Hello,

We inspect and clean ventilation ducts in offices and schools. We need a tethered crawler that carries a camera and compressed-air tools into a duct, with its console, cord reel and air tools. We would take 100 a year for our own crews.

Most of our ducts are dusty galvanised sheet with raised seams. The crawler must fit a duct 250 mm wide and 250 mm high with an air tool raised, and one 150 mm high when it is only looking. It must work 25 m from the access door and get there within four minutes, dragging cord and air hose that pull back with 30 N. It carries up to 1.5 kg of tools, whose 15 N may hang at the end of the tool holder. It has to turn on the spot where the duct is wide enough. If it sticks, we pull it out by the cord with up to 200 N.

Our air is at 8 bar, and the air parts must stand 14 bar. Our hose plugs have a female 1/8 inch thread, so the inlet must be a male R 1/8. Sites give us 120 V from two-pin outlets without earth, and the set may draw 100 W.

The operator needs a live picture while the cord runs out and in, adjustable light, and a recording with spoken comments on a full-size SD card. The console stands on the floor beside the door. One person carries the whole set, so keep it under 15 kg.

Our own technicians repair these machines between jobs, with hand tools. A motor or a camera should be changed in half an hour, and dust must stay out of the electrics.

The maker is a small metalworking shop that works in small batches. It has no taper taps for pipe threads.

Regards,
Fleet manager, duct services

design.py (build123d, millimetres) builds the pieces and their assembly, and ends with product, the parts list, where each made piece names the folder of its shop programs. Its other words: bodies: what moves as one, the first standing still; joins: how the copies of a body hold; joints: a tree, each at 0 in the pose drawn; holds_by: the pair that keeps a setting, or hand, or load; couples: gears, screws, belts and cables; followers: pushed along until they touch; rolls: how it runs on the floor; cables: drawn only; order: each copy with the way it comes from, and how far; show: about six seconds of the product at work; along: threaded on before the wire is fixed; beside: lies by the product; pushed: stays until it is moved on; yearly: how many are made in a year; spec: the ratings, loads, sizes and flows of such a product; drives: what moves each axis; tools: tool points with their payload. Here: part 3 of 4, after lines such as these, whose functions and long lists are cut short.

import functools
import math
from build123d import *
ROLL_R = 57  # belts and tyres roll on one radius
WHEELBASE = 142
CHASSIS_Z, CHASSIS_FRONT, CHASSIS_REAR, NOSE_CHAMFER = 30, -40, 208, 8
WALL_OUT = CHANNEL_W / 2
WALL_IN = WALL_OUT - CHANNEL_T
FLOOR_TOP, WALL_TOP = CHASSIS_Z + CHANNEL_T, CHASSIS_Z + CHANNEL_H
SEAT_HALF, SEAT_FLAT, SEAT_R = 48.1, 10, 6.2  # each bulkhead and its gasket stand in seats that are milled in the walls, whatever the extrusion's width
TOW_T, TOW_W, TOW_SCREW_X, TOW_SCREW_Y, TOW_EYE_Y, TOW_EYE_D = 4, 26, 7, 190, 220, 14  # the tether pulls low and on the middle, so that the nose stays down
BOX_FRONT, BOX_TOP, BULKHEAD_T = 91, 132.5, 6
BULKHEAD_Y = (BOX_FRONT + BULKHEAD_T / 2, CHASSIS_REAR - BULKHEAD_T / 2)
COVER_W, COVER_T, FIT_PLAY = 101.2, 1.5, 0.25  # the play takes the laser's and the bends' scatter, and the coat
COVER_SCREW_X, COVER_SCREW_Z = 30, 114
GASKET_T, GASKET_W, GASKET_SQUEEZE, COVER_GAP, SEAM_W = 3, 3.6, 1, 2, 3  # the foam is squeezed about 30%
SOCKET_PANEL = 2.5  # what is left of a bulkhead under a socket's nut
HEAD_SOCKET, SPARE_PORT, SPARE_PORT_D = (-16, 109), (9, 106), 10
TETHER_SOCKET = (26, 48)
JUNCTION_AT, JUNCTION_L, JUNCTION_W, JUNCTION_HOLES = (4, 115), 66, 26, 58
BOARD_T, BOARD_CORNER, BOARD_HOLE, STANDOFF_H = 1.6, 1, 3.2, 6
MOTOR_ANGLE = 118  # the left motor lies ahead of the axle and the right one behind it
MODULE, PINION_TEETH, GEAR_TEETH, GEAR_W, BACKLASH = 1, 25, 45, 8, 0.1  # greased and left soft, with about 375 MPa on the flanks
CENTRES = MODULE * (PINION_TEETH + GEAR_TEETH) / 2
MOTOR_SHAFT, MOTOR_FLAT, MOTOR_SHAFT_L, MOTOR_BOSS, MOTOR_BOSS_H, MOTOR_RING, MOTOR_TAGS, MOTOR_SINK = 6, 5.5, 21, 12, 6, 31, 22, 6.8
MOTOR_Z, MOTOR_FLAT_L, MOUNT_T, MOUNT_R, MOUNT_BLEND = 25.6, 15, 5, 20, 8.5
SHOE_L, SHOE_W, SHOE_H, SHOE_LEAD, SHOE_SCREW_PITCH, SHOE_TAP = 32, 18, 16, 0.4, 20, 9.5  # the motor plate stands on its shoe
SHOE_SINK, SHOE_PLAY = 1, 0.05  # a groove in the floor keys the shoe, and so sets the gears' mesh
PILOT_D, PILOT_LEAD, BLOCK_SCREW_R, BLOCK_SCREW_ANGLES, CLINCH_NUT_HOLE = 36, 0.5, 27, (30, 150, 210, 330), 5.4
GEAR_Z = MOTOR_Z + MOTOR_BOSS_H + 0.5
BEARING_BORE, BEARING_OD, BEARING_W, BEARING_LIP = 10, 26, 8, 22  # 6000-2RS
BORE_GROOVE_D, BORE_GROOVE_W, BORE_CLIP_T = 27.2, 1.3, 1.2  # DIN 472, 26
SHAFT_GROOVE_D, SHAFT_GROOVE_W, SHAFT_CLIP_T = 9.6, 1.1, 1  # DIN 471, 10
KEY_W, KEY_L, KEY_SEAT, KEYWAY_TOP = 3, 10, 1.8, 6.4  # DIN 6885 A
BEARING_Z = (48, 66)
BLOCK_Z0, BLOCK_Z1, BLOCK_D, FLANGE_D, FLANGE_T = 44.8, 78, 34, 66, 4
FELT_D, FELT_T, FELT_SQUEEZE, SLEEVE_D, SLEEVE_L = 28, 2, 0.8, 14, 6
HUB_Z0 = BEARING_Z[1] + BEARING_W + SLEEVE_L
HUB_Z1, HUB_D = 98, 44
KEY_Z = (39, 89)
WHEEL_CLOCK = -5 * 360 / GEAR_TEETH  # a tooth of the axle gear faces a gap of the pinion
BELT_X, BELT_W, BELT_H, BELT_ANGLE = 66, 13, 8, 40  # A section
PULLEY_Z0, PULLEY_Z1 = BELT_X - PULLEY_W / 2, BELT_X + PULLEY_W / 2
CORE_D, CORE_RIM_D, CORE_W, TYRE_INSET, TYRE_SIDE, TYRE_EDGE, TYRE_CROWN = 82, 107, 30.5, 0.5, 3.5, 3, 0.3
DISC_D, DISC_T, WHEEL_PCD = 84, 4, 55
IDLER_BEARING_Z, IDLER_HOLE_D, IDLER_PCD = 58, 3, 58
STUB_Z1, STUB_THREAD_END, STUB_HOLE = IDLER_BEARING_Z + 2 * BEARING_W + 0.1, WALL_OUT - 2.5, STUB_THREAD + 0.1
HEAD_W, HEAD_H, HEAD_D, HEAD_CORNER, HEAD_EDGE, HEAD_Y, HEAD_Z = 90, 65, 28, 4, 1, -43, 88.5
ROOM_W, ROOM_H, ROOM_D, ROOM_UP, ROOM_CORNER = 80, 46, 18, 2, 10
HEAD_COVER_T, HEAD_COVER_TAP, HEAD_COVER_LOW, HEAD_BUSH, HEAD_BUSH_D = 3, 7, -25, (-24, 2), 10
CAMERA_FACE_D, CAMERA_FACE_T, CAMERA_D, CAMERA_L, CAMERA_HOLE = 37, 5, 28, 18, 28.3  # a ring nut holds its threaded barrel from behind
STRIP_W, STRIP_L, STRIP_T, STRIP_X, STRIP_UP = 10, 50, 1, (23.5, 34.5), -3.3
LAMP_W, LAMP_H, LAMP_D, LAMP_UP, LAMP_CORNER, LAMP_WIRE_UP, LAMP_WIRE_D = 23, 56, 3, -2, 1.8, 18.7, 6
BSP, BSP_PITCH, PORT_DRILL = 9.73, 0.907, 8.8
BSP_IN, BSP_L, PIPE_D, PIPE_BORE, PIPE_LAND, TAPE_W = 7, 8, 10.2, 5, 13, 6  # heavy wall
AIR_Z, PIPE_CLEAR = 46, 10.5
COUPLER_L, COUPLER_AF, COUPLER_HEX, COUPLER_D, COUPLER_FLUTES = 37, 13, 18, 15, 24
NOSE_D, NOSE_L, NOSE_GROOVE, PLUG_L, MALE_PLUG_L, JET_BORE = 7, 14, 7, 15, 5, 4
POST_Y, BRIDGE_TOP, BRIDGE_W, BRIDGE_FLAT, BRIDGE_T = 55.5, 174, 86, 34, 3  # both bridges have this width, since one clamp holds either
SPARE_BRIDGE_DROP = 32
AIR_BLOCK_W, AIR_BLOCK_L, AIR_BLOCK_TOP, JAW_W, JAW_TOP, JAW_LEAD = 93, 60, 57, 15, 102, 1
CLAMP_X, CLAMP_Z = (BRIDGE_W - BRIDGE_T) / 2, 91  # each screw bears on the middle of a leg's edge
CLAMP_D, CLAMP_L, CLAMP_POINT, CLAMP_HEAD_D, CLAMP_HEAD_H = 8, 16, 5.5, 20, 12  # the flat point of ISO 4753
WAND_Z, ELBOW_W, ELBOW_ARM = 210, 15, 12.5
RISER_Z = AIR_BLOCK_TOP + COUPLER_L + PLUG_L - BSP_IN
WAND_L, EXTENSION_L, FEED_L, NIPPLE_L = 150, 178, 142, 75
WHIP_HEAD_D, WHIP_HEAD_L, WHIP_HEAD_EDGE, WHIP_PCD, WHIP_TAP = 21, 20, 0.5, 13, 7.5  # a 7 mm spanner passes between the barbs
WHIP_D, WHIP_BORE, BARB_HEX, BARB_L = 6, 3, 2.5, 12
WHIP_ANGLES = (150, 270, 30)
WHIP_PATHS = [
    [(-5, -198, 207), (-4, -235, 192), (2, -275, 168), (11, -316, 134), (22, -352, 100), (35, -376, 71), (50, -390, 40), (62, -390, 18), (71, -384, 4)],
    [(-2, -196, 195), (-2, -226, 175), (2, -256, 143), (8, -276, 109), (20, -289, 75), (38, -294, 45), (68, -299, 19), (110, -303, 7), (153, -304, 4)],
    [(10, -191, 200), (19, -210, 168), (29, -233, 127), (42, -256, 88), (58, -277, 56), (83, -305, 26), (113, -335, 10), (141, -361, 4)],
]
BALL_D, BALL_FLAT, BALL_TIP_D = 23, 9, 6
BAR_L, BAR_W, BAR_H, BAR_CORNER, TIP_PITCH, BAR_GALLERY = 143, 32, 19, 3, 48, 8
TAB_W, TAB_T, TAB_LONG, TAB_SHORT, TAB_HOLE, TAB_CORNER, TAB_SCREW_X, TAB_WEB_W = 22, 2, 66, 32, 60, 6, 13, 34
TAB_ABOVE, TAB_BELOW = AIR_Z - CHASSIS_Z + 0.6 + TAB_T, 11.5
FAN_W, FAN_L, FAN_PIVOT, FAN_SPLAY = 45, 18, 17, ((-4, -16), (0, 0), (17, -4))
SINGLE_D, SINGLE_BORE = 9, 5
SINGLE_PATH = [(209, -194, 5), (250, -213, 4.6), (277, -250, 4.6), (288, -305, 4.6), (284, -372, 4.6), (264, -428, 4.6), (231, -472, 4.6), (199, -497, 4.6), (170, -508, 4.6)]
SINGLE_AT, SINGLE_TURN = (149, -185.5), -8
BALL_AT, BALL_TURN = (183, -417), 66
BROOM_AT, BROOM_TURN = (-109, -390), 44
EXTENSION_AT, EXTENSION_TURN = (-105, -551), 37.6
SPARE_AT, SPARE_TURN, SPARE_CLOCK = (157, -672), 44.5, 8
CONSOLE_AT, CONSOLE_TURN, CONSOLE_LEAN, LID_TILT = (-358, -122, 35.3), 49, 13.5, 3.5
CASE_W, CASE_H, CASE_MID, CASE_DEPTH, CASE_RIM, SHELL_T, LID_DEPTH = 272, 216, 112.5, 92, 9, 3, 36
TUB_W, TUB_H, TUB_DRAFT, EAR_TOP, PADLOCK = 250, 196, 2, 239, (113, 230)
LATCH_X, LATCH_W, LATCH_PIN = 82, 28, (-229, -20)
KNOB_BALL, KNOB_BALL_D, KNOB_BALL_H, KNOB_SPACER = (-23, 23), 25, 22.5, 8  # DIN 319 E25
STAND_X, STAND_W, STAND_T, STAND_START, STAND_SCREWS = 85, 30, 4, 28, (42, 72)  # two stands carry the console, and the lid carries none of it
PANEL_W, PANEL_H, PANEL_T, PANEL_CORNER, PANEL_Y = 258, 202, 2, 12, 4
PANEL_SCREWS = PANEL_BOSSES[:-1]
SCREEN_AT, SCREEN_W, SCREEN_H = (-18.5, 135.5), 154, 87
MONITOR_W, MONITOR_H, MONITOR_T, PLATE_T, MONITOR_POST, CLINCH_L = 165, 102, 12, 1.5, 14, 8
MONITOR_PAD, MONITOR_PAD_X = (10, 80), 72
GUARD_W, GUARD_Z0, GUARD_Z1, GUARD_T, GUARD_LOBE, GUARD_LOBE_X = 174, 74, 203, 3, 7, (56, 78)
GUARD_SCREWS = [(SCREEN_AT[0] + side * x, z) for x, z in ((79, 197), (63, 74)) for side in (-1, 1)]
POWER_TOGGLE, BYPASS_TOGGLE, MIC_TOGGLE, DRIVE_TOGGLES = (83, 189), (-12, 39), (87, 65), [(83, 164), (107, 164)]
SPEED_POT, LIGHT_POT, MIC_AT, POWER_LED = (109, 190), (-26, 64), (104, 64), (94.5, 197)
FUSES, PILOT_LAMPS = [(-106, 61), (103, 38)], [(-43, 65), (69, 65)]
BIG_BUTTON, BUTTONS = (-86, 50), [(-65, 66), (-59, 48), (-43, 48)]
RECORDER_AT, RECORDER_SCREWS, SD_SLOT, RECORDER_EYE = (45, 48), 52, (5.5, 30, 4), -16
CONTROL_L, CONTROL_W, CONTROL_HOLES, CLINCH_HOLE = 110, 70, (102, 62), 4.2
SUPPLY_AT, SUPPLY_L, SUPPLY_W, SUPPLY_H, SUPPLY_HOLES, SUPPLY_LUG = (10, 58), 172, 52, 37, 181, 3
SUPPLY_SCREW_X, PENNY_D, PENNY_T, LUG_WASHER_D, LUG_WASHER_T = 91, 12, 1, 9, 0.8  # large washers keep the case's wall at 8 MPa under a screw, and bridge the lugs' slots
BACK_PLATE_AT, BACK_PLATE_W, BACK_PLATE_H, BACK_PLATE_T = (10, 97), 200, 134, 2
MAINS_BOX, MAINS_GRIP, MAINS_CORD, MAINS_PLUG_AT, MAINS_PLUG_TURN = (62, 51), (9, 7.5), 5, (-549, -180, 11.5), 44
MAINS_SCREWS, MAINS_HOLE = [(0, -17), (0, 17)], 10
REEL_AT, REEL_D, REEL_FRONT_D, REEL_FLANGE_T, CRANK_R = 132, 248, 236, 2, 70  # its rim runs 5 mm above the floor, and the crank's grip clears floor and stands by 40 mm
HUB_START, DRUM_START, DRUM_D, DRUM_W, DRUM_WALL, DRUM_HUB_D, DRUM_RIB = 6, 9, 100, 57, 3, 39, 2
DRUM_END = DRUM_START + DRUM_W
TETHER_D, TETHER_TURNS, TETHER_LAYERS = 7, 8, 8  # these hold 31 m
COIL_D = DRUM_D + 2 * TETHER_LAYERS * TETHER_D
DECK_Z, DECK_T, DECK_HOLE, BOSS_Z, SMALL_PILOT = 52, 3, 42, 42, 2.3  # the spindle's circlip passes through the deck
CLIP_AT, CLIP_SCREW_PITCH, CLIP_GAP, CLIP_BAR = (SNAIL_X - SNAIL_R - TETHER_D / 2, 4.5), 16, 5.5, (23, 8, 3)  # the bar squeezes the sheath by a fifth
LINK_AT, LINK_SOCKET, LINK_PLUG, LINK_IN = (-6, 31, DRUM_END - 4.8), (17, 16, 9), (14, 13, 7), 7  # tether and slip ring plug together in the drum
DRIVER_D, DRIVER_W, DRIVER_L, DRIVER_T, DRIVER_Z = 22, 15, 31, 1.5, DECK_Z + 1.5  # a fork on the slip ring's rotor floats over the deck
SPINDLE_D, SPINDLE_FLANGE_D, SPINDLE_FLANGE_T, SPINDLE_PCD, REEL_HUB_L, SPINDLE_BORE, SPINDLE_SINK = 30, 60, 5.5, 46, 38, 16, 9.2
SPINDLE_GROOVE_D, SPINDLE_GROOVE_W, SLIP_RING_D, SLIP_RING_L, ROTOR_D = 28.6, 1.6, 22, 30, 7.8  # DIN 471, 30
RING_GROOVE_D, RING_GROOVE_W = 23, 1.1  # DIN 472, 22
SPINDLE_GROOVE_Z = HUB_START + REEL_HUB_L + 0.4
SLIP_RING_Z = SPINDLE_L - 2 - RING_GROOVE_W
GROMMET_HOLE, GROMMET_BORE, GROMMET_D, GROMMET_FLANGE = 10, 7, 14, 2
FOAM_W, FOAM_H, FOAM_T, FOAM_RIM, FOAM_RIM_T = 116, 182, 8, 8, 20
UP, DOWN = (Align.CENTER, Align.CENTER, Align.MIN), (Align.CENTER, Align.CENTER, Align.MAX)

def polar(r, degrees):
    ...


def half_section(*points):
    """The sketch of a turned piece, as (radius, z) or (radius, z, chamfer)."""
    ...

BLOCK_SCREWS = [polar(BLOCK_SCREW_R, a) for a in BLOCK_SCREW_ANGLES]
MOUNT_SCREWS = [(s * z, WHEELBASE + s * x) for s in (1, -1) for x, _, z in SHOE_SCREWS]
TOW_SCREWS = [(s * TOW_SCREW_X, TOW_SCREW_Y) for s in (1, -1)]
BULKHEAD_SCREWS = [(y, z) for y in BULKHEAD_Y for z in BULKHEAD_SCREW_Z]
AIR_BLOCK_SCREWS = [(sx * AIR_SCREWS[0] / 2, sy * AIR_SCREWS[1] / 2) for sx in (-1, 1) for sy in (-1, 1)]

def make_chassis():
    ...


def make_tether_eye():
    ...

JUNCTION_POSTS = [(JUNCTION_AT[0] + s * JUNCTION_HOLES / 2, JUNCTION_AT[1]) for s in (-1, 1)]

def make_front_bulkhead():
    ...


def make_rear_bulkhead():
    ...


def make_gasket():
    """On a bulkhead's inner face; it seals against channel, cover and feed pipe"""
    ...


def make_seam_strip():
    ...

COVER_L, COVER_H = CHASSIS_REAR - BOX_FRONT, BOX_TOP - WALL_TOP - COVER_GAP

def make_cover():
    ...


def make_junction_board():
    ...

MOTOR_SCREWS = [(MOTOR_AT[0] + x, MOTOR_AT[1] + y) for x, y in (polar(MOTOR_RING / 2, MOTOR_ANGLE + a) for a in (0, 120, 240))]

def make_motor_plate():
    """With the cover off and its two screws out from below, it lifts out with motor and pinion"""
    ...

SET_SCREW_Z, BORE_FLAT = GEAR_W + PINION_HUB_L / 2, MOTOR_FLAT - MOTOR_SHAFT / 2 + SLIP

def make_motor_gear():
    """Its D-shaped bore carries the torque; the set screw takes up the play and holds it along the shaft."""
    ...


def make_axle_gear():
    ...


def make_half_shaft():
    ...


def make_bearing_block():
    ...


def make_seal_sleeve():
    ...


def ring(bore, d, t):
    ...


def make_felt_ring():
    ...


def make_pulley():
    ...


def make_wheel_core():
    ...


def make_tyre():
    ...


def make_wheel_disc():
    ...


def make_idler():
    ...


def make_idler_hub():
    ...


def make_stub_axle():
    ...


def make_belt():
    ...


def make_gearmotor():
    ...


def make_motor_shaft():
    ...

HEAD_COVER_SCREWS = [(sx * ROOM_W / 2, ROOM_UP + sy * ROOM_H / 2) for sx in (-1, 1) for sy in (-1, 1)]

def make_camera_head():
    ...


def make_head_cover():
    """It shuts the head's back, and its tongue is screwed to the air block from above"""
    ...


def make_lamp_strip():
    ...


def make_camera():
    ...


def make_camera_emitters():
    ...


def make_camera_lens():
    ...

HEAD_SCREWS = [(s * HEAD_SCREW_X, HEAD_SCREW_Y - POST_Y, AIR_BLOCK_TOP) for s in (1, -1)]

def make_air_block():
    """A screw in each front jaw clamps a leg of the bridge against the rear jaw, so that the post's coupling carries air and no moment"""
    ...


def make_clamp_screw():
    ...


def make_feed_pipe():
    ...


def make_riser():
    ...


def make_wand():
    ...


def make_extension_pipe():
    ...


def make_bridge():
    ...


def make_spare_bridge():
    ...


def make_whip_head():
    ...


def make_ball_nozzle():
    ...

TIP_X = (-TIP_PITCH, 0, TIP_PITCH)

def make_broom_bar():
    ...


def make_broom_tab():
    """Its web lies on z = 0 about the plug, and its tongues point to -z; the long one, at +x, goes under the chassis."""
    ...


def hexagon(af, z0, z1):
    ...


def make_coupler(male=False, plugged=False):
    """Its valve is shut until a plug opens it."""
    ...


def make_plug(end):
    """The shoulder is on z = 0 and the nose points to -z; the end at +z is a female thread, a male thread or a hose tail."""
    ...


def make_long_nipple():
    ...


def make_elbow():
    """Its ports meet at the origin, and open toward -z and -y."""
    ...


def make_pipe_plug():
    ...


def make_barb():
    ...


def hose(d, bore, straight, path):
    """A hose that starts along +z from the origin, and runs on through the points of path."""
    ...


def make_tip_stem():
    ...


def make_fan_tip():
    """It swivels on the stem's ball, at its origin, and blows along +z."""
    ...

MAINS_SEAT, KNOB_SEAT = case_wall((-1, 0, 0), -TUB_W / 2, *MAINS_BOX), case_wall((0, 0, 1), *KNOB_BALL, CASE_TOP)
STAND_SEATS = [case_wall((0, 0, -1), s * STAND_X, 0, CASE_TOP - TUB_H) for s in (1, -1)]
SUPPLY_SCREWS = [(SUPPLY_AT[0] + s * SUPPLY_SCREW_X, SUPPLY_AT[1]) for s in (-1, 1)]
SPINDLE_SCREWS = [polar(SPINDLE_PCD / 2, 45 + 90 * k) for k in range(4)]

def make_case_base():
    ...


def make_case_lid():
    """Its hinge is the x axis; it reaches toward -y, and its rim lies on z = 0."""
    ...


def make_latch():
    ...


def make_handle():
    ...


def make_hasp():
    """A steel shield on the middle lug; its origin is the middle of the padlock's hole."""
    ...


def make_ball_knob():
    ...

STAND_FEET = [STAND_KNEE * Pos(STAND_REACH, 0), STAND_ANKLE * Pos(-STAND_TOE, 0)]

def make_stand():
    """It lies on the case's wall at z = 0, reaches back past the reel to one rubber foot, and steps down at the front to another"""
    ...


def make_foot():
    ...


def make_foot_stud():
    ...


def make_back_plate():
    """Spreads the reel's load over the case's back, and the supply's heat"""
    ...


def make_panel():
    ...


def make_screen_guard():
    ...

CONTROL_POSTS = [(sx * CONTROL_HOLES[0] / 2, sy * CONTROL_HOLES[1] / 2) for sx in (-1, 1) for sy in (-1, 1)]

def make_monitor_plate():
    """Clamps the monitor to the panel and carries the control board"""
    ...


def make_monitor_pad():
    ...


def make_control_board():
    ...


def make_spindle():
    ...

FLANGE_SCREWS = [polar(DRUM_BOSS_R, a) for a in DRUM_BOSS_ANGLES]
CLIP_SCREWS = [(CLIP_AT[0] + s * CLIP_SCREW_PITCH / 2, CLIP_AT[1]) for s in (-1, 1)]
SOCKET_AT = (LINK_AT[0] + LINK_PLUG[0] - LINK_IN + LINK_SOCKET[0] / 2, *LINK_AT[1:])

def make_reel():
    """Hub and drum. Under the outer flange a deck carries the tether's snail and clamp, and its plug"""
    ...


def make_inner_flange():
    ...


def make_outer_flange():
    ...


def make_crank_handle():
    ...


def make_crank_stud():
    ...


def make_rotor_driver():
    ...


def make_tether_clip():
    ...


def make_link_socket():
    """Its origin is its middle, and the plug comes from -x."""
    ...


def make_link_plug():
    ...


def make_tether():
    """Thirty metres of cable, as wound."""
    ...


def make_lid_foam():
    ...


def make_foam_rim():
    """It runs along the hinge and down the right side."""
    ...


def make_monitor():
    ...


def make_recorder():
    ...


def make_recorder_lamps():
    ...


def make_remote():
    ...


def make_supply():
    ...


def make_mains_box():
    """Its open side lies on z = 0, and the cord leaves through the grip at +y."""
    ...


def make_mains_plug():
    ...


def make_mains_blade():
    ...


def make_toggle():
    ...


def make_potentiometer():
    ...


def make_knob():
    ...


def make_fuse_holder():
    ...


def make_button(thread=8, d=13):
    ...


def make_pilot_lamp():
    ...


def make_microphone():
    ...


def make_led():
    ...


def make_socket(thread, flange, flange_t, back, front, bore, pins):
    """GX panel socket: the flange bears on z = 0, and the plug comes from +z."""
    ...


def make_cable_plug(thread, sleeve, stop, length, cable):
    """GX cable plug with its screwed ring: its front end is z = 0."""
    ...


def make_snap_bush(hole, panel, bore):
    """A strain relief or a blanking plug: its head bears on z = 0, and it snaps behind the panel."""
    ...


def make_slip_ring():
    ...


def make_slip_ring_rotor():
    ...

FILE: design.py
# ================================================================ standard parts
def screw(kind, d, length):
    """The origin is the middle of the face that bears on the work; the shank points to -z."""
    r = d / 2
    head, key = {
        "cap": ([(r, 0), (0.75 * d + 0.5, 0), (0.75 * d + 0.5, d, 0.1 * d)], d),
        "button": ([(r, 0), (0.95 * d, 0), (0.95 * d, 0.08 * d), (0.8 * d, 0.3 * d), (0.4 * d, 0.55 * d)], 0.55 * d),
        "pan": ([(r, 0), (min(d, 0.8 * d + 0.8) - 0.2 * (d < 4), 0), (min(d, 0.8 * d + 0.8) - 0.2 * (d < 4), 0.36 * d), (0.55 * d, 0.78 * d)], 0.78 * d),
        "countersunk": ([(r, -0.62 * d), (1.12 * d, 0)], 0),
        "set": ([(r, 0)], 0),
    }[kind]
    with BuildPart() as part:
        revolve(half_section((0, -length), (r, -length, 0.12 * d), *head, (0, key)), Axis.Z)
        if kind == "pan":
            with Locations((0, 0, key)), PolarLocations(0, 2, angular_range=180):
                Box(d, 0.22 * d, 0.4 * d, align=DOWN, mode=Mode.SUBTRACT)
        else:
            add(hexagon((0.5 if kind == "set" else 0.8 if kind == "cap" else 0.62) * d, key - 0.4 * d, key), mode=Mode.SUBTRACT)
    return part.part


def nut(d, af, t, insert=0):
    with BuildPart() as part:
        add(hexagon(af, 0, t))
        if insert:
            Cylinder(0.46 * af, t + insert, align=UP)
        Hole(d / 2)
    return part.part


def make_bearing_inner():
    return ring(BEARING_BORE, 15.1, BEARING_W)


def make_bearing_outer():
    with BuildPart() as outer:
        revolve(half_section((7.6, 0.3), (11, 0.3), (11, 0), (BEARING_OD / 2, 0), (BEARING_OD / 2, BEARING_W), (11, BEARING_W), (11, BEARING_W - 0.3), (7.6, BEARING_W - 0.3)), Axis.Z)
    return outer.part


def circlip(bore, d, t, gap, lug_r):
    with BuildPart() as clip:
        with BuildSketch():
            Circle(d / 2)
            with Locations(*[(s * (gap / 2 + 1.6), -lug_r) for s in (-1, 1)]):
                Circle(1.6)
            Circle(bore / 2, mode=Mode.SUBTRACT)
            Rectangle(gap, d, align=(Align.CENTER, Align.MAX), mode=Mode.SUBTRACT)
        extrude(amount=t)
    return clip.part


def make_key():
    with BuildPart() as key:
        with BuildSketch():
            SlotOverall(KEY_L, KEY_W)
        extrude(amount=KEY_W)
    return key.part


def make_board_post():
    with BuildPart() as post:
        add(hexagon(5.5, 0, STANDOFF_H))
        Cylinder(1.5, 5, align=DOWN)
        with Locations((0, 0, STANDOFF_H)):
            Hole(1.5, 5)
    return post.part


def make_clinch_nut():
    with BuildPart() as part:
        revolve(half_section((2, -0.9), (CLINCH_NUT_HOLE / 2, -0.9), (CLINCH_NUT_HOLE / 2, 0), (3.95, 0), (3.95, 2), (2, 2)), Axis.Z)
    return part.part


def make_grommet():
    with BuildPart() as grommet:
        with Locations((0, 0, GROMMET_FLANGE / 2), (0, 0, -DRIVER_T - GROMMET_FLANGE / 2)):
            Cylinder(GROMMET_D / 2, GROMMET_FLANGE)
        fillet(grommet.edges(), 0.4 * GROMMET_FLANGE)
        Cylinder(GROMMET_HOLE / 2, DRIVER_T, align=DOWN)  # the groove that the plate sits in
        Hole(GROMMET_BORE / 2)
    return grommet.part


# ================================================================ where everything stands
def frame(origin, z_dir, x_dir=None):
    return Location(Plane(origin, x_dir=x_dir, z_dir=z_dir))


def up(z):
    return Pos(0, 0, z)


def point(place, *p):
    return list((place * Pos(*p)).position)


def way(place, *v):
    return list((place * Pos(*v)).position - place.position)

SIDES = (1, -1)  # left, right
FLIP = Rot(180, 0, 0)
MOUNTS = [frame((0, WHEELBASE, ROLL_R), (s, 0, 0), (0, s, 0)) for s in SIDES]
DRIVES = [mount * Rot(0, 0, MOTOR_ANGLE) for mount in MOUNTS]  # x points from the axle to the motor
AXLES = [drive * Rot(0, 0, WHEEL_CLOCK) for drive in DRIVES]
MOTORS = [drive * Pos(CENTRES, 0, MOTOR_Z) for drive in DRIVES]
IDLERS = [frame((0, 0, ROLL_R), (s, 0, 0), (0, 0, 1)) for s in SIDES]
FRONT_WALL = frame((0, BOX_FRONT + BULKHEAD_T, 0), (0, -1, 0), (1, 0, 0))
REAR_WALL = frame((0, CHASSIS_REAR, 0), (0, -1, 0), (1, 0, 0))
JUNCTION = REAR_WALL * Pos(*JUNCTION_AT, BULKHEAD_T + STANDOFF_H)
HEAD_SOCKET_AT = FRONT_WALL * Pos(*HEAD_SOCKET, BULKHEAD_T - SOCKET_PANEL)
TETHER_SOCKET_AT = REAR_WALL * Pos(*TETHER_SOCKET, SOCKET_PANEL) * FLIP
HEAD = frame((0, HEAD_Y, HEAD_Z), (0, -1, 0), (1, 0, 0))
HEAD_BACK = HEAD * up(-HEAD_D - HEAD_COVER_T)
STRIPS = [HEAD * Pos(s * x, STRIP_UP, -LAMP_D) for s in SIDES for x in STRIP_X]
FEED = frame((0, POST_Y + AIR_BLOCK_L / 2 - BSP_IN, AIR_Z), (0, 1, 0), (1, 0, 0))
NIPPLE = frame((0, POST_Y - AIR_BLOCK_L / 2, AIR_Z), (0, -1, 0), (1, 0, 0))

POST = Pos(0, POST_Y, RISER_Z)  # the foot of a riser
SPARE_POST = Pos(*SPARE_AT, BRIDGE_W / 2) * Rot(0, 0, SPARE_TURN) * frame((0, 0, 0), (0, 1, 0), (0, 0, 1)) * up(RISER_Z - BRIDGE_TOP + SPARE_BRIDGE_DROP)
ELBOWS = [POST * up(WAND_Z - RISER_Z), SPARE_POST * up(WAND_Z - RISER_Z) * Rot(0, 0, SPARE_CLOCK)]
WANDS = [elbow * Rot(90, 0, 0) * up(ELBOW_ARM - BSP_IN) for elbow in ELBOWS]
EXTENSION = frame((*EXTENSION_AT, COUPLER_D / 2), (*polar(1, EXTENSION_TURN), 0), (0, 0, 1)) * up(-BSP_IN)
PIPE_ENDS = [WANDS[0] * up(WAND_L), WANDS[1] * up(WAND_L), EXTENSION * FLIP, POST * FLIP, SPARE_POST * FLIP, EXTENSION * up(EXTENSION_L), FEED * up(FEED_L)]
WHIP_PLUG = PIPE_ENDS[0] * up(COUPLER_L - BSP_IN)
WHIP_HEAD = WHIP_PLUG * up(MALE_PLUG_L)
BARBS = [WHIP_HEAD * Pos(*polar(WHIP_PCD / 2, a), WHIP_HEAD_L) for a in WHIP_ANGLES]
WHIPS = [barb * up(BARB_HEX) for barb in BARBS]
SINGLE = frame((*SINGLE_AT, COUPLER_AF / 2), (*polar(1, SINGLE_TURN), 0), (*polar(1, SINGLE_TURN + 90), 0))
SINGLE_HOSE = SINGLE * up(PLUG_L + 3)
BALL = frame((*BALL_AT, BALL_D / 2), (*polar(-1, BALL_TURN), 0), (0, 0, 1))
BROOM = Pos(*BROOM_AT, TAB_BELOW) * Rot(0, 0, BROOM_TURN)
BROOM_TAB = BROOM * frame((0, BAR_W / 2, 0), (0, -1, 0), (0, 0, 1))
TIP_STEMS = [BROOM * frame((x, -BAR_W / 2, 0), (0, -1, 0), (1, 0, 0)) for x in TIP_X]

CONSOLE = Pos(*CONSOLE_AT) * Rot(0, 0, CONSOLE_TURN) * Rot(-CONSOLE_LEAN, 0, 0)
LID = Pos(*CONSOLE_AT) * Rot(0, 0, CONSOLE_TURN) * Rot(-LID_TILT, 0, 0)
PANEL = CONSOLE * Pos(0, PANEL_Y + PANEL_T, 0) * Rot(90, 0, 0)
CONTROL = PANEL * Pos(*SCREEN_AT, -MONITOR_POST - CLINCH_L) * Rot(0, 180, 0)
CASE_FLOOR_AT = CONSOLE * Pos(0, CASE_DEPTH - SHELL_T, 0) * Rot(90, 0, 0)
REEL = CONSOLE * Pos(0, CASE_DEPTH, REEL_AT) * Rot(-90, 0, 0)
STANDS = [CONSOLE * seat for seat in STAND_SEATS]
FEET = [stand * foot * up(STAND_T) * FLIP for foot in STAND_FEET for stand in STANDS]  # rear, then front
MAINS, KNOB = CONSOLE * MAINS_SEAT, CONSOLE * KNOB_SEAT
MAINS_PLUG = frame(MAINS_PLUG_AT, (*polar(1, MAINS_PLUG_TURN), 0), (0, 0, 1))
TETHER_PLUG = REEL * Rot(0, 0, -68) * frame((COIL_D / 2 + 9.5, 0, DRUM_START + DRUM_W / 2), (0, -1, 0), (0, 0, 1)) * up(-20)
LINER = LID * Pos(0, -CASE_MID, SHELL_T - LID_DEPTH)
FOAM = LINER * Pos(FOAM_W / 2 + 3, 0)


def on_panel(places, z=0, flip=False):
    return [PANEL * Pos(*p, z) * (FLIP if flip else Location()) for p in places]


def make_whip(k):
    return hose(WHIP_D, WHIP_BORE, BARB_L + 1, [point(WHIPS[k].inverse(), *p) for p in WHIP_PATHS[k]])


def make_single_whip():
    return hose(SINGLE_D, SINGLE_BORE, 17, [point(SINGLE_HOSE.inverse(), *p) for p in SINGLE_PATH])


TOGGLES, M8_PARTS, M12_PARTS = [*DRIVE_TOGGLES, POWER_TOGGLE, MIC_TOGGLE, BYPASS_TOGGLE], BUTTONS + PILOT_LAMPS, FUSES + [BIG_BUTTON, MIC_AT]

if __name__ == "__main__":
    pan_3x8, pan_3x6, button_4x10, tapping = screw("pan", 3, 8), screw("pan", 3, 6), screw("button", 4, 10), screw("pan", 2.9, 9.5)
    inner, outer, key, toggle, locknut = make_bearing_inner(), make_bearing_outer(), make_key(), make_toggle(), nut(4, 7, 3.2, 1.8)
    bore_clip = circlip(21.6, BORE_GROOVE_D, BORE_CLIP_T, 5.3, 10.6)
    bearings = [axle * up(z) for axle in AXLES for z in BEARING_Z] + [idler * up(IDLER_BEARING_Z + k * BEARING_W) for idler in IDLERS for k in (0, 1)]

    def copies(piece, places):
        return [place * piece for place in places]

    assembly = Compound(children=[
        Location() * make_chassis(),  # Chassis-1
        FRONT_WALL * make_front_bulkhead(),  # Front bulkhead-1
        REAR_WALL * make_rear_bulkhead(),  # Rear bulkhead-1
        *copies(pan_3x8, [frame((s * WALL_OUT, y, z), (s, 0, 0)) for s in SIDES for y, z in BULKHEAD_SCREWS]),  # Bulkhead screw
        *copies(make_gasket(), [FRONT_WALL * up(-GASKET_T), REAR_WALL * up(BULKHEAD_T)]),  # Gasket
        *copies(make_seam_strip(), [Pos(s * (SEAT_HALF + SEAM_W / 2), BOX_FRONT + COVER_L / 2, WALL_TOP) for s in SIDES]),  # Seam strip
        Pos(0, BOX_FRONT + COVER_L / 2, BOX_TOP) * make_cover(),  # Cover-1
        *copies(pan_3x8, [Pos(s * COVER_SCREW_X, y, BOX_TOP) for s in SIDES for y in BULKHEAD_Y]),  # Cover screw
        *copies(pan_3x8, [frame((s * COVER_W / 2, y, COVER_SCREW_Z), (s, 0, 0)) for s in SIDES for y in BULKHEAD_Y]),  # Cover screw
        HEAD_SOCKET_AT * make_socket(12, 15, 2, 6.5, 9.5, 9.6, 5),  # Head socket-1
        HEAD_SOCKET_AT * up(SOCKET_PANEL) * nut(12, 14, 2),  # Head socket nut-1
        HEAD_SOCKET_AT * up(1) * make_cable_plug(12, 9.3, 8.5, 34, 5),  # Head plug-1
        FRONT_WALL * Pos(*SPARE_PORT, BULKHEAD_T) * make_snap_bush(SPARE_PORT_D, SOCKET_PANEL, 0),  # Blanking plug-1
        TETHER_SOCKET_AT * make_socket(16, 19, 2.5, 7.5, 11.5, 13.2, 8),  # Tether socket-1
        TETHER_SOCKET_AT * up(SOCKET_PANEL) * nut(16, 18, 2),  # Tether socket nut-1
        up(CHASSIS_Z - TOW_T) * make_tether_eye(),  # Tether eye-1
        *copies(screw("button", 4, 8), [Pos(*p, FLOOR_TOP) for p in TOW_SCREWS]),  # Eye screw
        *copies(make_board_post(), [REAR_WALL * Pos(*p, BULKHEAD_T) for p in JUNCTION_POSTS]),  # Board post
        JUNCTION * make_junction_board(),  # Junction board-1
        *copies(pan_3x6, [REAR_WALL * Pos(*p, BULKHEAD_T + STANDOFF_H + BOARD_T) for p in JUNCTION_POSTS]),  # Board screw

        *copies(make_motor_plate(), MOUNTS),  # Motor plate
        *copies(button_4x10, [Pos(*p, CHASSIS_Z) * FLIP for p in MOUNT_SCREWS]),  # Shoe screw
        *copies(make_gearmotor(), MOTORS),  # Gearmotor
        *copies(make_motor_shaft(), MOTORS),  # Motor shaft
        *copies(screw("countersunk", 3, 8), [mount * Pos(*p, MOTOR_Z + MOUNT_T) for mount in MOUNTS for p in MOTOR_SCREWS]),  # Motor screw
        *copies(make_motor_gear(), [drive * Pos(CENTRES, 0, GEAR_Z) for drive in DRIVES]),  # Motor gear
        *copies(screw("set", 4, 5), [drive * frame((CENTRES + MOTOR_FLAT - MOTOR_SHAFT / 2 + 5, 0, GEAR_Z + SET_SCREW_Z), (1, 0, 0)) for drive in DRIVES]),  # Gear set screw
        *copies(make_bearing_block(), MOUNTS),  # Bearing block
        *copies(make_clinch_nut(), [mount * Pos(*p, WALL_IN) * FLIP for mount in MOUNTS for p in BLOCK_SCREWS]),  # Clinch nut
        *copies(button_4x10, [mount * Pos(*p, WALL_OUT + FLANGE_T) for mount in MOUNTS for p in BLOCK_SCREWS]),  # Block screw
        *copies(make_half_shaft(), AXLES),  # Half shaft
        *copies(inner, bearings),  # Bearing inner ring
        *copies(outer, bearings),  # Bearing outer ring
        *copies(bore_clip, [drive * up(BEARING_Z[0] - BORE_CLIP_T) for drive in DRIVES] + [idler * up(IDLER_BEARING_Z - BORE_CLIP_T) for idler in IDLERS]),  # Bore circlip
        *copies(key, [axle * frame((BEARING_BORE / 2 - KEY_SEAT, 0, z), (1, 0, 0), (0, 0, 1)) for axle in AXLES for z in KEY_Z]),  # Key
        *copies(make_axle_gear(), [axle * up(GEAR_Z) for axle in AXLES]),  # Axle gear
        *copies(circlip(SHAFT_GROOVE_D, 13, SHAFT_CLIP_T, 2.4, 5.9), [axle * up(GEAR_Z - SHAFT_CLIP_T) for axle in AXLES]),  # Shaft circlip
        *copies(make_felt_ring(), [drive * up(BLOCK_Z1 - FELT_T) for drive in DRIVES]),  # Felt ring
        *copies(make_seal_sleeve(), [axle * up(HUB_Z0 - SLEEVE_L) for axle in AXLES]),  # Seal sleeve
        *copies(make_pulley(), AXLES),  # Pulley
        *copies(ring(4.3, 16, 1.5), [axle * up(HUB_Z1) for axle in AXLES]),  # Hub washer
        *copies(button_4x10, [axle * up(HUB_Z1 + 1.5) for axle in AXLES]),  # Hub screw
        *copies(make_wheel_core(), [axle * up(PULLEY_Z1) for axle in AXLES]),  # Wheel core
        *copies(make_tyre(), [axle * up(PULLEY_Z1) for axle in AXLES]),  # Tyre
        *copies(make_wheel_disc(), [axle * up(PULLEY_Z1 + CORE_W) for axle in AXLES]),  # Wheel disc
        *copies(screw("pan", 4, 45), [axle * Pos(*polar(WHEEL_PCD / 2, 120 * k), PULLEY_Z1 + CORE_W + DISC_T) for axle in AXLES for k in range(3)]),  # Wheel screw

        *copies(make_stub_axle(), IDLERS),  # Stub axle
        *copies(ring(8.4, 16, 1.6), [idler * up(WALL_IN - 1.6) for idler in IDLERS]),  # Axle washer
        *copies(nut(8, 13, 6.8, 2.4), [idler * up(WALL_IN - 1.6) * FLIP for idler in IDLERS]),  # Axle nut
        *copies(make_idler_hub(), IDLERS),  # Idler hub
        *copies(make_idler(), IDLERS),  # Idler
        *copies(ring(6.4, 12, 1.6), [idler * up(STUB_Z1) for idler in IDLERS]),  # Idler washer
        *copies(screw("cap", 6, 12), [idler * up(STUB_Z1 + 1.6) for idler in IDLERS]),  # Idler screw
        *copies(make_belt(), [frame((s * BELT_X, 0, ROLL_R), (1, 0, 0), (0, 1, 0)) for s in SIDES]),  # Belt

        HEAD * make_camera_head(),  # Camera head-1
        HEAD * make_camera(),  # Camera-1
        HEAD * make_camera_emitters(),  # Camera emitters-1
        HEAD * up(1) * make_camera_lens(),  # Camera lens-1
        HEAD * up(ROOM_D - HEAD_D) * FLIP * nut(CAMERA_D, 32, 4),  # Camera nut-1
        *copies(make_lamp_strip(), STRIPS),  # Lamp strip
        HEAD_BACK * make_head_cover(),  # Head cover-1
        *copies(pan_3x8, [HEAD_BACK * Pos(*p) * FLIP for p in HEAD_COVER_SCREWS]),  # Head cover screw
        HEAD_BACK * Pos(*HEAD_BUSH) * FLIP * make_snap_bush(HEAD_BUSH_D, HEAD_COVER_T, 5),  # Strain relief-1
        *copies(button_4x10, [Pos(0, POST_Y, HEAD_COVER_T) * Pos(*p) for p in HEAD_SCREWS]),  # Head screw

        Pos(0, POST_Y, 0) * make_air_block(),  # Air block-1
        *copies(button_4x10, [Pos(x, POST_Y + y, CHASSIS_Z) * FLIP for x, y in AIR_BLOCK_SCREWS]),  # Air block screw
        FEED * make_feed_pipe(),  # Feed pipe-1
        NIPPLE * make_long_nipple(),  # Long nipple-1
        Pos(0, POST_Y, AIR_BLOCK_TOP) * make_coupler(male=True, plugged=True),  # Post coupler-1
        PIPE_ENDS[0] * up(-BSP_IN) * make_coupler(plugged=True),  # Wand coupler-1
        *copies(make_coupler(), [NIPPLE * up(NIPPLE_L)] + [end * up(-BSP_IN) for end in PIPE_ENDS[1:3]]),  # Coupler
        *copies(make_plug("female"), [end * up(PLUG_L - BSP_IN) * FLIP for end in PIPE_ENDS[3:]]),  # Pipe plug
        *copies(ring(BSP - 0.06, BSP + 1, TAPE_W), [end * up(-BSP_IN - TAPE_W) for end in PIPE_ENDS[:6]]),  # Thread tape
        *copies(make_riser(), [POST, SPARE_POST]),  # Riser
        Pos(0, POST_Y, BRIDGE_TOP) * make_bridge(),  # Bridge-1
        *copies(make_clamp_screw(), [frame((s * CLAMP_X, POST_Y - BRIDGE_FLAT / 2 - CLAMP_L, CLAMP_Z), (0, -1, 0)) for s in SIDES]),  # Clamp screw
        SPARE_POST * up(BRIDGE_TOP - SPARE_BRIDGE_DROP - RISER_Z) * make_spare_bridge(),  # Spare bridge-1
        *copies(make_elbow(), ELBOWS),  # Elbow
        *copies(make_wand(), WANDS),  # Wand
        EXTENSION * make_extension_pipe(),  # Extension pipe-1
        *copies(make_plug("male"), [WHIP_PLUG, BALL * up(-BALL_FLAT - MALE_PLUG_L), BROOM_TAB * up(-TAB_T - MALE_PLUG_L)]),  # Tool plug
        WHIP_HEAD * make_whip_head(),  # Whip head-1
        *copies(make_barb(), BARBS),  # Barb
        *copies(ring(WHIP_D - 0.6, WHIP_D + 0.4, BARB_L - 2), [whip * up(0.5) for whip in WHIPS]),  # Ferrule
        WHIPS[0] * make_whip(0),  # Right whip-1
        WHIPS[1] * make_whip(1),  # Middle whip-1
        WHIPS[2] * make_whip(2),  # Left whip-1
        SINGLE * make_plug("tail"),  # Hose plug-1
        SINGLE_HOSE * make_single_whip(),  # Single whip-1
        SINGLE_HOSE * up(0.5) * ring(SINGLE_D - 0.6, SINGLE_D + 1, 15),  # Single ferrule-1
        BALL * make_ball_nozzle(),  # Ball nozzle-1
        BROOM * make_broom_bar(),  # Broom bar-1
        BROOM_TAB * make_broom_tab(),  # Broom tab-1
        *copies(pan_3x8, [BROOM_TAB * Pos(0, s * TAB_SCREW_X, -TAB_T) * FLIP for s in SIDES]),  # Tab screw
        *copies(make_pipe_plug(), [BROOM * frame((s * BAR_L / 2, 0, 0), (s, 0, 0)) for s in SIDES]),  # End plug
        *copies(make_tip_stem(), TIP_STEMS),  # Tip stem
        *copies(make_fan_tip(), [stem * up(FAN_PIVOT) * Rot(0, yaw, -roll) for stem, (yaw, roll) in zip(TIP_STEMS, FAN_SPLAY)]),  # Fan tip

        CONSOLE * make_case_base(),  # Case base-1
        LID * make_case_lid(),  # Case lid-1
        CONSOLE * make_handle(),  # Case handle-1
        *copies(make_latch(), [LID * Pos(s * LATCH_X, *LATCH_PIN) * Rot(swing, 0, 0) for s, swing in ((-1, 25), (1, 90))]),  # Case latch
        *copies(make_hasp(), [CONSOLE * Pos(0, 0, PADLOCK[1] - 1) * Rot(90, 0, 0), LID * Pos(0, 1 - PADLOCK[1], 0) * Rot(0, 0, 180)]),  # Case hasp
        KNOB * up(KNOB_SPACER) * make_ball_knob(),  # Ball knob-1
        KNOB * ring(6.2, 10, KNOB_SPACER),  # Ball spacer-1
        KNOB * up(-SHELL_T) * FLIP * screw("button", 6, 20),  # Knob screw-1
        *copies(make_stand(), STANDS),  # Stand
        *copies(screw("button", 4, 16), [stand * Pos(x, 0, STAND_T) for stand in STANDS for x in STAND_SCREWS]),  # Stand screw
        *copies(ring(4.3, 12, 1), [stand * Pos(x, 0, -SHELL_T) * FLIP for stand in STANDS for x in STAND_SCREWS]),  # Stand washer
        *copies(locknut, [stand * Pos(x, 0, -SHELL_T - 1) * FLIP for stand in STANDS for x in STAND_SCREWS] + [foot * up(STAND_T) for foot in FEET]),  # Stand nut
        *copies(make_foot(), FEET),  # Foot
        *copies(make_foot_stud(), FEET),  # Foot stud
        LINER * make_lid_foam(),  # Lid foam-1
        FOAM * up(FOAM_T) * make_foam_rim(),  # Foam rim-1
        FOAM * Pos(22, -36, FOAM_T) * make_remote(),  # Remote-1
        CASE_FLOOR_AT * make_back_plate(),  # Back plate-1
        CASE_FLOOR_AT * Pos(*SUPPLY_AT, BACK_PLATE_T) * make_supply(),  # Power supply-1
        *copies(ring(3.2, PENNY_D, PENNY_T), [CASE_FLOOR_AT * Pos(*p, -SHELL_T) * FLIP for p in SUPPLY_SCREWS]),  # Case washer
        *copies(screw("pan", 3, 16), [CASE_FLOOR_AT * Pos(*p, -SHELL_T - PENNY_T) * FLIP for p in SUPPLY_SCREWS]),  # Supply screw
        *copies(ring(3.2, LUG_WASHER_D, LUG_WASHER_T), [CASE_FLOOR_AT * Pos(*p, BACK_PLATE_T + SUPPLY_LUG) for p in SUPPLY_SCREWS]),  # Supply washer
        *copies(nut(3, 5.5, 2.4, 1.6), [CASE_FLOOR_AT * Pos(*p, BACK_PLATE_T + SUPPLY_LUG + LUG_WASHER_T) for p in SUPPLY_SCREWS]),  # Supply nut
        *copies(locknut, [REEL * Pos(*p, -SHELL_T - BACK_PLATE_T) * FLIP for p in SPINDLE_SCREWS]),  # Locknut
        MAINS * make_mains_box(),  # Mains box-1
        *copies(tapping, [MAINS * Pos(*p, -SHELL_T) * FLIP for p in MAINS_SCREWS]),  # Mains box screw
        MAINS_PLUG * make_mains_plug(),  # Mains plug-1
        *copies(make_mains_blade(), [MAINS_PLUG * Pos(s * 6.35, 0) for s in SIDES]),  # Mains blade

        REEL * make_spindle(),  # Spindle-1
        *copies(screw("countersunk", 4, 16), [REEL * Pos(*p, SPINDLE_FLANGE_T - 0.12) for p in SPINDLE_SCREWS]),  # Spindle screw
        REEL * up(SLIP_RING_Z) * make_slip_ring(),  # Slip ring-1
        REEL * up(SLIP_RING_Z) * make_slip_ring_rotor(),  # Slip ring rotor-1
        REEL * up(SLIP_RING_Z) * circlip(18.6, RING_GROOVE_D, 1, 4.5, 9),  # Slip ring circlip-1
        REEL * make_reel(),  # Reel-1
        REEL * up(SPINDLE_GROOVE_Z) * circlip(SPINDLE_GROOVE_D, 35.6, 1.5, 4, 17),  # Reel circlip-1
        REEL * up(DRUM_START - REEL_FLANGE_T) * make_inner_flange(),  # Inner flange-1
        REEL * up(DRUM_END) * make_outer_flange(),  # Outer flange-1
        *copies(screw("pan", 3.5, 13), [REEL * Pos(*p, DRUM_START - REEL_FLANGE_T) * FLIP for p in FLANGE_SCREWS] + [REEL * Pos(*p, DRUM_END + REEL_FLANGE_T) for p in FLANGE_SCREWS]),  # Flange screw
        REEL * Pos(0, -CRANK_R, DRUM_END) * make_crank_stud(),  # Crank stud-1
        REEL * Pos(0, -CRANK_R, DRUM_END + REEL_FLANGE_T) * make_crank_handle(),  # Crank handle-1
        REEL * up(DRIVER_Z) * make_rotor_driver(),  # Rotor driver-1
        REEL * up(DRIVER_Z + DRIVER_T) * make_grommet(),  # Rotor grommet-1
        REEL * Pos(*SOCKET_AT) * make_link_socket(),  # Link socket-1
        REEL * Pos(*LINK_AT) * make_link_plug(),  # Link plug-1
        REEL * Pos(*CLIP_AT, DECK_Z + CLIP_GAP) * make_tether_clip(),  # Tether clip-1
        *copies(screw("pan", 2.9, 13), [REEL * Pos(*p, DECK_Z + CLIP_GAP + CLIP_BAR[2]) for p in CLIP_SCREWS]),  # Clip screw
        REEL * up(DRUM_START) * make_tether(),  # Tether-1
        TETHER_PLUG * make_cable_plug(16, 12.9, 10.5, 39, TETHER_D),  # Tether plug-1

        PANEL * make_panel(),  # Panel-1
        *copies(tapping, on_panel(PANEL_SCREWS, PANEL_T)),  # Panel screw
        PANEL * up(PANEL_T) * make_screen_guard(),  # Screen guard-1
        *copies(screw("pan", 3, 10), on_panel(GUARD_SCREWS, PANEL_T + GUARD_T)),  # Guard screw
        *copies(nut(3, 5.5, MONITOR_POST), on_panel(GUARD_SCREWS, flip=True)),  # Monitor post
        PANEL * Pos(*SCREEN_AT) * make_monitor(),  # Monitor-1
        PANEL * up(-MONITOR_POST - PLATE_T) * make_monitor_plate(),  # Monitor plate-1

        *copies(make_monitor_pad(), on_panel([(SCREEN_AT[0] + s * MONITOR_PAD_X, SCREEN_AT[1]) for s in SIDES], -MONITOR_POST)),  # Monitor pad
        *copies(pan_3x6, on_panel(GUARD_SCREWS, -MONITOR_POST - PLATE_T, flip=True)),  # Plate screw
        *copies(ring(3, CLINCH_HOLE, CLINCH_L), [CONTROL * Pos(*p, -CLINCH_L) for p in CONTROL_POSTS]),  # Clinch standoff
        CONTROL * make_control_board(),  # Control board-1
        *copies(pan_3x6, [CONTROL * Pos(*p, BOARD_T) for p in CONTROL_POSTS]),  # Board screw
        PANEL * Pos(*RECORDER_AT) * make_recorder(),  # Recorder-1
        PANEL * Pos(*RECORDER_AT) * make_recorder_lamps(),  # Recorder lamps-1
        *copies(pan_3x8, on_panel([(RECORDER_AT[0] + s * RECORDER_SCREWS / 2, RECORDER_AT[1]) for s in SIDES], PANEL_T)),  # Recorder screw
        *copies(toggle, on_panel(TOGGLES[:2])),  # Drive toggle
        *copies(toggle, on_panel(TOGGLES[2:])),  # Toggle
        *copies(nut(6, 8, 1.8), on_panel(TOGGLES, PANEL_T)),  # Toggle nut
        PANEL * Pos(*SPEED_POT) * make_potentiometer(),  # Speed potentiometer-1
        PANEL * Pos(*LIGHT_POT) * make_potentiometer(),  # Light potentiometer-1
        *copies(nut(7, 10, 2), on_panel([SPEED_POT, LIGHT_POT], PANEL_T)),  # Potentiometer nut
        PANEL * Pos(*SPEED_POT, PANEL_T + 2.5) * make_knob(),  # Speed knob-1
        PANEL * Pos(*LIGHT_POT, PANEL_T + 2.5) * make_knob(),  # Light knob-1
        *copies(make_button(), on_panel(BUTTONS)),  # Button
        PANEL * Pos(*PILOT_LAMPS[0]) * make_pilot_lamp(),  # Power lamp-1
        PANEL * Pos(*PILOT_LAMPS[1]) * make_pilot_lamp(),  # Microphone lamp-1
        *copies(nut(8, 10, 2), on_panel(M8_PARTS, flip=True)),  # Small panel nut
        PANEL * Pos(*FUSES[0]) * make_fuse_holder(),  # Drive fuse-1
        PANEL * Pos(*FUSES[1]) * make_fuse_holder(),  # Camera fuse-1
        PANEL * Pos(*BIG_BUTTON) * make_button(12, 18),  # Record button-1
        PANEL * Pos(*MIC_AT) * make_microphone(),  # Microphone-1
        *copies(nut(12, 14, 2), on_panel(M12_PARTS, flip=True)),  # Large panel nut
        PANEL * Pos(*POWER_LED, -1) * make_led(),  # Drive LED-1
    ])


# ================================================================ the product
RED, PANEL_RED, REEL_RED, ORANGE, BLACK, ANODISED = "#b81f2d paint", "#7d1c22 paint", "#c8203c paint", "#ee3a16", "black paint", "#1d1d20 anodised"
AL, AL_SHEET, STEEL, PIPE_STEEL, STAINLESS = "aluminium 6061-T6", "aluminium 5052-H32", "mild steel S235", "structural steel S355", "stainless steel 303"
GEARMOTOR = "gear motor 37 mm with 40 mm can and ball-bearing shaft, 12 V 12 W, 100:1, 60 rpm, 1 N m at 1 A, 2.6 N m peak"
CAMERA, CASE, FAN = "colour board camera 12 V 1.5 W in a sealed M28 x 1 barrel with one flat, with nine LEDs", "protective case 272 x 243 x 128, with handle and latches, drilled to order by its supplier", "swivel flat air nozzle 45 mm, R 1/8"
RECORDER, SLIP_RING, TETHER = "SD video recorder module 12 V 2 W", "capsule slip ring 22 mm, 8 ways of 5 A", "tether cable 7 mm, 30 m, four 0.8 mm2 cores, three signal cores and a 75 ohm line, with GX16-8 plug, wire pulling grip and snap hook"
LINK, FOOT = "latching wire-to-wire connector, plug and socket, 2 x 4 ways at 3 mm, 5 A", "rubber foot with stud 15 x 15, M4 x 13, 9 kg"
HEAD_GX, TETHER_GX, MAINS_LEAD = "GX aviation connector, 12 mm panel socket, 5 pins, 125 V, 3 A", "GX aviation connector, 16 mm panel socket, 8 pins, 125 V, 5 A", "moulded two-blade mains plug on its cord, 125 V 10 A"


def made(name, material, finish, **more):
    return {name: {"folder": name.lower().replace(" ", "_"), "material": material, "finish": finish, **more}}


def bought(name, what, finish=None, material=None, grams=None, threads=None, **more):
    facts = {"bought": what, "finish": finish, "material": material, "grams": grams, "threads": threads, **more}
    return {name: {key: value for key, value in facts.items() if value is not None}}


def thread(male, d, pitch, z0, z1, x=0, y=0):
    return {"male": male, "d": d, "pitch": pitch, "from": [x, y, z0], "to": [x, y, z1]}


def bsp(male, z0, z1):
    return thread(male, BSP, BSP_PITCH, z0, z1)


def both_ends(length):
    return [bsp(True, 0, BSP_L), bsp(True, length, length - BSP_L)]


def names(piece, *numbers):
    return [f"{piece}-{n}" for n in numbers]


def run(piece, first, last):
    return names(piece, *range(first, last + 1))


def put(copies, place=None, toward=(0, 0, 1), travel=30):
    """A step of assembly: the copies come from that way of a frame."""
    step = {"put": [copies] if isinstance(copies, str) else copies}
    return step if place is None else {**step, "from": way(place, *toward), "travel": travel}


def wound(copies, how="wound"):
    return {"put": [copies] if isinstance(copies, str) else copies, "in_place": how}


def group(name, *steps):
    return {"group": name, "steps": list(steps)}


def bearing(n):
    return [f"Bearing inner ring-{n}", f"Bearing outer ring-{n}"]


WORLD, BELOW, SIDE_NAMES = Location(), (0, 0, -1), ("left", "right")
EAST, WEST = (1, 0, 0), (-1, 0, 0)
CASE_PARTS = ["Case base-1", "Case lid-1", "Case handle-1", *run("Case latch", 1, 2), *run("Case hasp", 1, 2)]


def axle_steps(n):
    mount, axle, first = MOUNTS[n - 1], AXLES[n - 1], 2 * n - 1
    return [
        group(f"axle {n}", put(f"Half shaft-{n}"), put(bearing(first + 1), axle, travel=40), put(bearing(first), axle, BELOW), put(f"Bearing block-{n}", axle, travel=60), put(f"Bore circlip-{n}", axle, BELOW),
              put(f"Key-{first}", axle, EAST, 20), put(f"Felt ring-{n}", axle), put(f"Seal sleeve-{n}", axle), put(f"Key-{first + 1}", axle, EAST, 20)),
        put(run("Clinch nut", 4 * n - 3, 4 * n), mount, BELOW, 10), put(f"@axle {n}", mount, travel=40), put(run("Block screw", 4 * n - 3, 4 * n), mount),
        {"put": [f"Axle gear-{n}"], "path": [way(mount, 0, 0, -20), way(mount, 0, 50, 0)]}, put(f"Shaft circlip-{n}", axle, BELOW, 10),
    ]


def motor_steps(n):
    drive = DRIVES[n - 1]
    return [
        group(f"motor {n}", put(f"Motor plate-{n}"), put([f"Gearmotor-{n}", f"Motor shaft-{n}"], drive, BELOW), put(run("Motor screw", 3 * n - 2, 3 * n), drive), put(f"Motor gear-{n}", drive), put(f"Gear set screw-{n}", drive, EAST, 40)),
        {"put": [f"@motor {n}"], "path": [[0, 0, SHOE_SINK - SHOE_LEAD], way(drive, 2.5 * MODULE, 0, 0), [0, 0, 100]]},  # down, into mesh, and into its groove
        put(run("Shoe screw", 2 * n - 1, 2 * n), WORLD, BELOW),
    ]


def track_steps(n):
    idler, axle = IDLERS[n - 1], AXLES[n - 1]
    return [
        group(f"idler {n}", put(f"Idler hub-{n}"), put(bearing(2 * n + 4), idler, BELOW), put(bearing(2 * n + 3), idler, BELOW), put(f"Bore circlip-{n + 2}", idler, BELOW, 10), put(f"Idler-{n}", idler)),
        put(f"@idler {n}", idler), put(f"Idler washer-{n}", idler, travel=10), put(f"Idler screw-{n}", idler),
        put(f"Pulley-{n}", axle, travel=50), put(f"Hub washer-{n}", axle, travel=10), put(f"Hub screw-{n}", axle), wound(f"Belt-{n}"),  # a closed belt is stretched over the rims
        group(f"wheel {n}", put(f"Wheel core-{n}"), wound(f"Tyre-{n}", "poured")),  # the tread is pressed and cured round its core
        put(f"@wheel {n}", axle, travel=40), put(f"Wheel disc-{n}", axle, travel=10), put(run("Wheel screw", 3 * n - 2, 3 * n), axle, travel=50),
    ]


def post_group(n, post, bridge_copy, coupler_copy):
    wand = WANDS[n - 1]
    return group(f"post {n}", put(f"Riser-{n}"), put(bridge_copy, post, travel=190), put(f"Elbow-{n}", post), put(f"Wand-{n}", wand), wound(names("Thread tape", n, n + 3)), put(f"Pipe plug-{n}", post, BELOW, 100), put(coupler_copy, wand))


# Every screw and plain nut of the vehicle goes in with medium threadlocker; pipe threads that show no tape take liquid sealant, which is put in the port.
ORDER = [
    put("Chassis-1"), put("Tether eye-1", WORLD, BELOW), put(run("Eye screw", 1, 2), WORLD), *axle_steps(1), *axle_steps(2),
    group("air", put("Air block-1"), put("Post coupler-1", WORLD)), put("@air", WORLD, travel=110), put(run("Air block screw", 1, 4), WORLD, BELOW),
    group("front wall", put("Front bulkhead-1"), put("Head socket-1", FRONT_WALL, BELOW), put("Head socket nut-1", FRONT_WALL), put("Blanking plug-1", FRONT_WALL), put("Gasket-1", FRONT_WALL, BELOW)),
    group("rear wall", put("Rear bulkhead-1"), put("Tether socket-1", REAR_WALL), put("Tether socket nut-1", REAR_WALL, BELOW), put("Gasket-2", REAR_WALL),
          put(run("Board post", 1, 2), REAR_WALL), put("Junction board-1", REAR_WALL), put(run("Board screw", 1, 2), REAR_WALL)),
    put("@front wall", WORLD, travel=60), put("@rear wall", WORLD, travel=60), put(run("Bulkhead screw", 1, 4), WORLD, EAST), put(run("Bulkhead screw", 5, 8), WORLD, WEST),
    put("Long nipple-1", NIPPLE, travel=90), put("Coupler-1", NIPPLE),
    group("feed", put("Feed pipe-1"), put("Pipe plug-4", FEED)), put("@feed", FEED, travel=150),  # the plug is made up on the bench, and its hexagon drives the pipe home
    *motor_steps(1), *motor_steps(2), put(run("Seam strip", 1, 2), WORLD),
    *[step for n, idler in enumerate(IDLERS, 1) for step in (put(f"Stub axle-{n}", idler), put(f"Axle washer-{n}", idler, BELOW, 20), put(f"Axle nut-{n}", idler, BELOW, 20))],
    group("head", put("Camera head-1"), put(["Camera-1", "Camera emitters-1", "Camera lens-1"], HEAD), put("Camera nut-1", HEAD, BELOW), put(run("Lamp strip", 1, 4), HEAD),
          put("Head cover-1", HEAD, BELOW), put(run("Head cover screw", 1, 4), HEAD, BELOW), put("Strain relief-1", HEAD, BELOW)),
    put("@head", WORLD, travel=70), put(run("Head screw", 1, 2), WORLD), put("Head plug-1", FRONT_WALL),
    put("Cover-1", WORLD, travel=60), put(run("Cover screw", 1, 4), WORLD), put(run("Cover screw", 5, 6), WORLD, EAST), put(run("Cover screw", 7, 8), WORLD, WEST),
    *track_steps(1), *track_steps(2),
    post_group(1, POST, "Bridge-1", "Wand coupler-1"), put("@post 1", WORLD, travel=80), put(run("Clamp screw", 1, 2), WORLD, (0, -1, 0), CLAMP_L),
    *[group(f"whip {n}", put(f"Barb-{n}"), put(f"Ferrule-{n}", WHIP_HEAD), put(f"{side} whip-1", WHIP_HEAD, travel=BARB_L + 4)) for n, side in enumerate(("Right", "Middle", "Left"), 1)],  # each is crimped by itself
    group("triple whip", put("Whip head-1"), put("Tool plug-1", WHIP_HEAD, BELOW), *[put(f"@whip {n}", WHIP_HEAD, travel=8) for n in (1, 2, 3)]),
    put("@triple whip", WHIP_HEAD),

    post_group(2, SPARE_POST, "Spare bridge-1", "Coupler-2"), put("@post 2", WORLD),
    group("extension", put("Extension pipe-1"), wound(names("Thread tape", 3, 6)), put("Coupler-3", EXTENSION, BELOW), put("Pipe plug-3", EXTENSION)), put("@extension", WORLD),
    group("single whip", put("Hose plug-1"), put("Single ferrule-1", SINGLE), put("Single whip-1", SINGLE, travel=20)), put("@single whip", WORLD),
    group("blast nozzle", put("Ball nozzle-1"), put("Tool plug-2", BALL, BELOW)), put("@blast nozzle", WORLD),
    group("broom", put("Broom bar-1"), put("End plug-1", BROOM, EAST), put("End plug-2", BROOM, WEST), put("Broom tab-1", BROOM_TAB, BELOW), put(run("Tab screw", 1, 2), BROOM_TAB, BELOW), put("Tool plug-3", BROOM_TAB, BELOW, 80),
          *[put([f"Tip stem-{n}", f"Fan tip-{n}"], BROOM_TAB) for n in (1, 2, 3)]),
    put("@broom", WORLD),

    group("panel", put("Panel-1"), put(run("Drive toggle", 1, 2) + run("Toggle", 1, 3) + ["Speed potentiometer-1", "Light potentiometer-1", "Drive LED-1"], PANEL, BELOW), put(run("Toggle nut", 1, 5) + run("Potentiometer nut", 1, 2), PANEL),
          put(run("Button", 1, 3) + ["Power lamp-1", "Microphone lamp-1", "Drive fuse-1", "Camera fuse-1", "Record button-1", "Microphone-1"], PANEL), put(run("Small panel nut", 1, 5) + run("Large panel nut", 1, 4), PANEL, BELOW),
          put(["Recorder-1", "Recorder lamps-1"], PANEL, BELOW), put(run("Recorder screw", 1, 2), PANEL), put("Screen guard-1", PANEL), put(run("Monitor post", 1, 4), PANEL, BELOW), put(run("Guard screw", 1, 4), PANEL),
          put("Monitor-1", PANEL, BELOW), group("plate", put("Monitor plate-1"), put(run("Clinch standoff", 1, 4), PANEL), put(run("Monitor pad", 1, 2), PANEL)), put("@plate", PANEL, BELOW), put(run("Plate screw", 1, 4), PANEL, BELOW),
          put("Control board-1", CONTROL), put(run("Board screw", 3, 6), CONTROL), put(["Speed knob-1", "Light knob-1"], PANEL)),
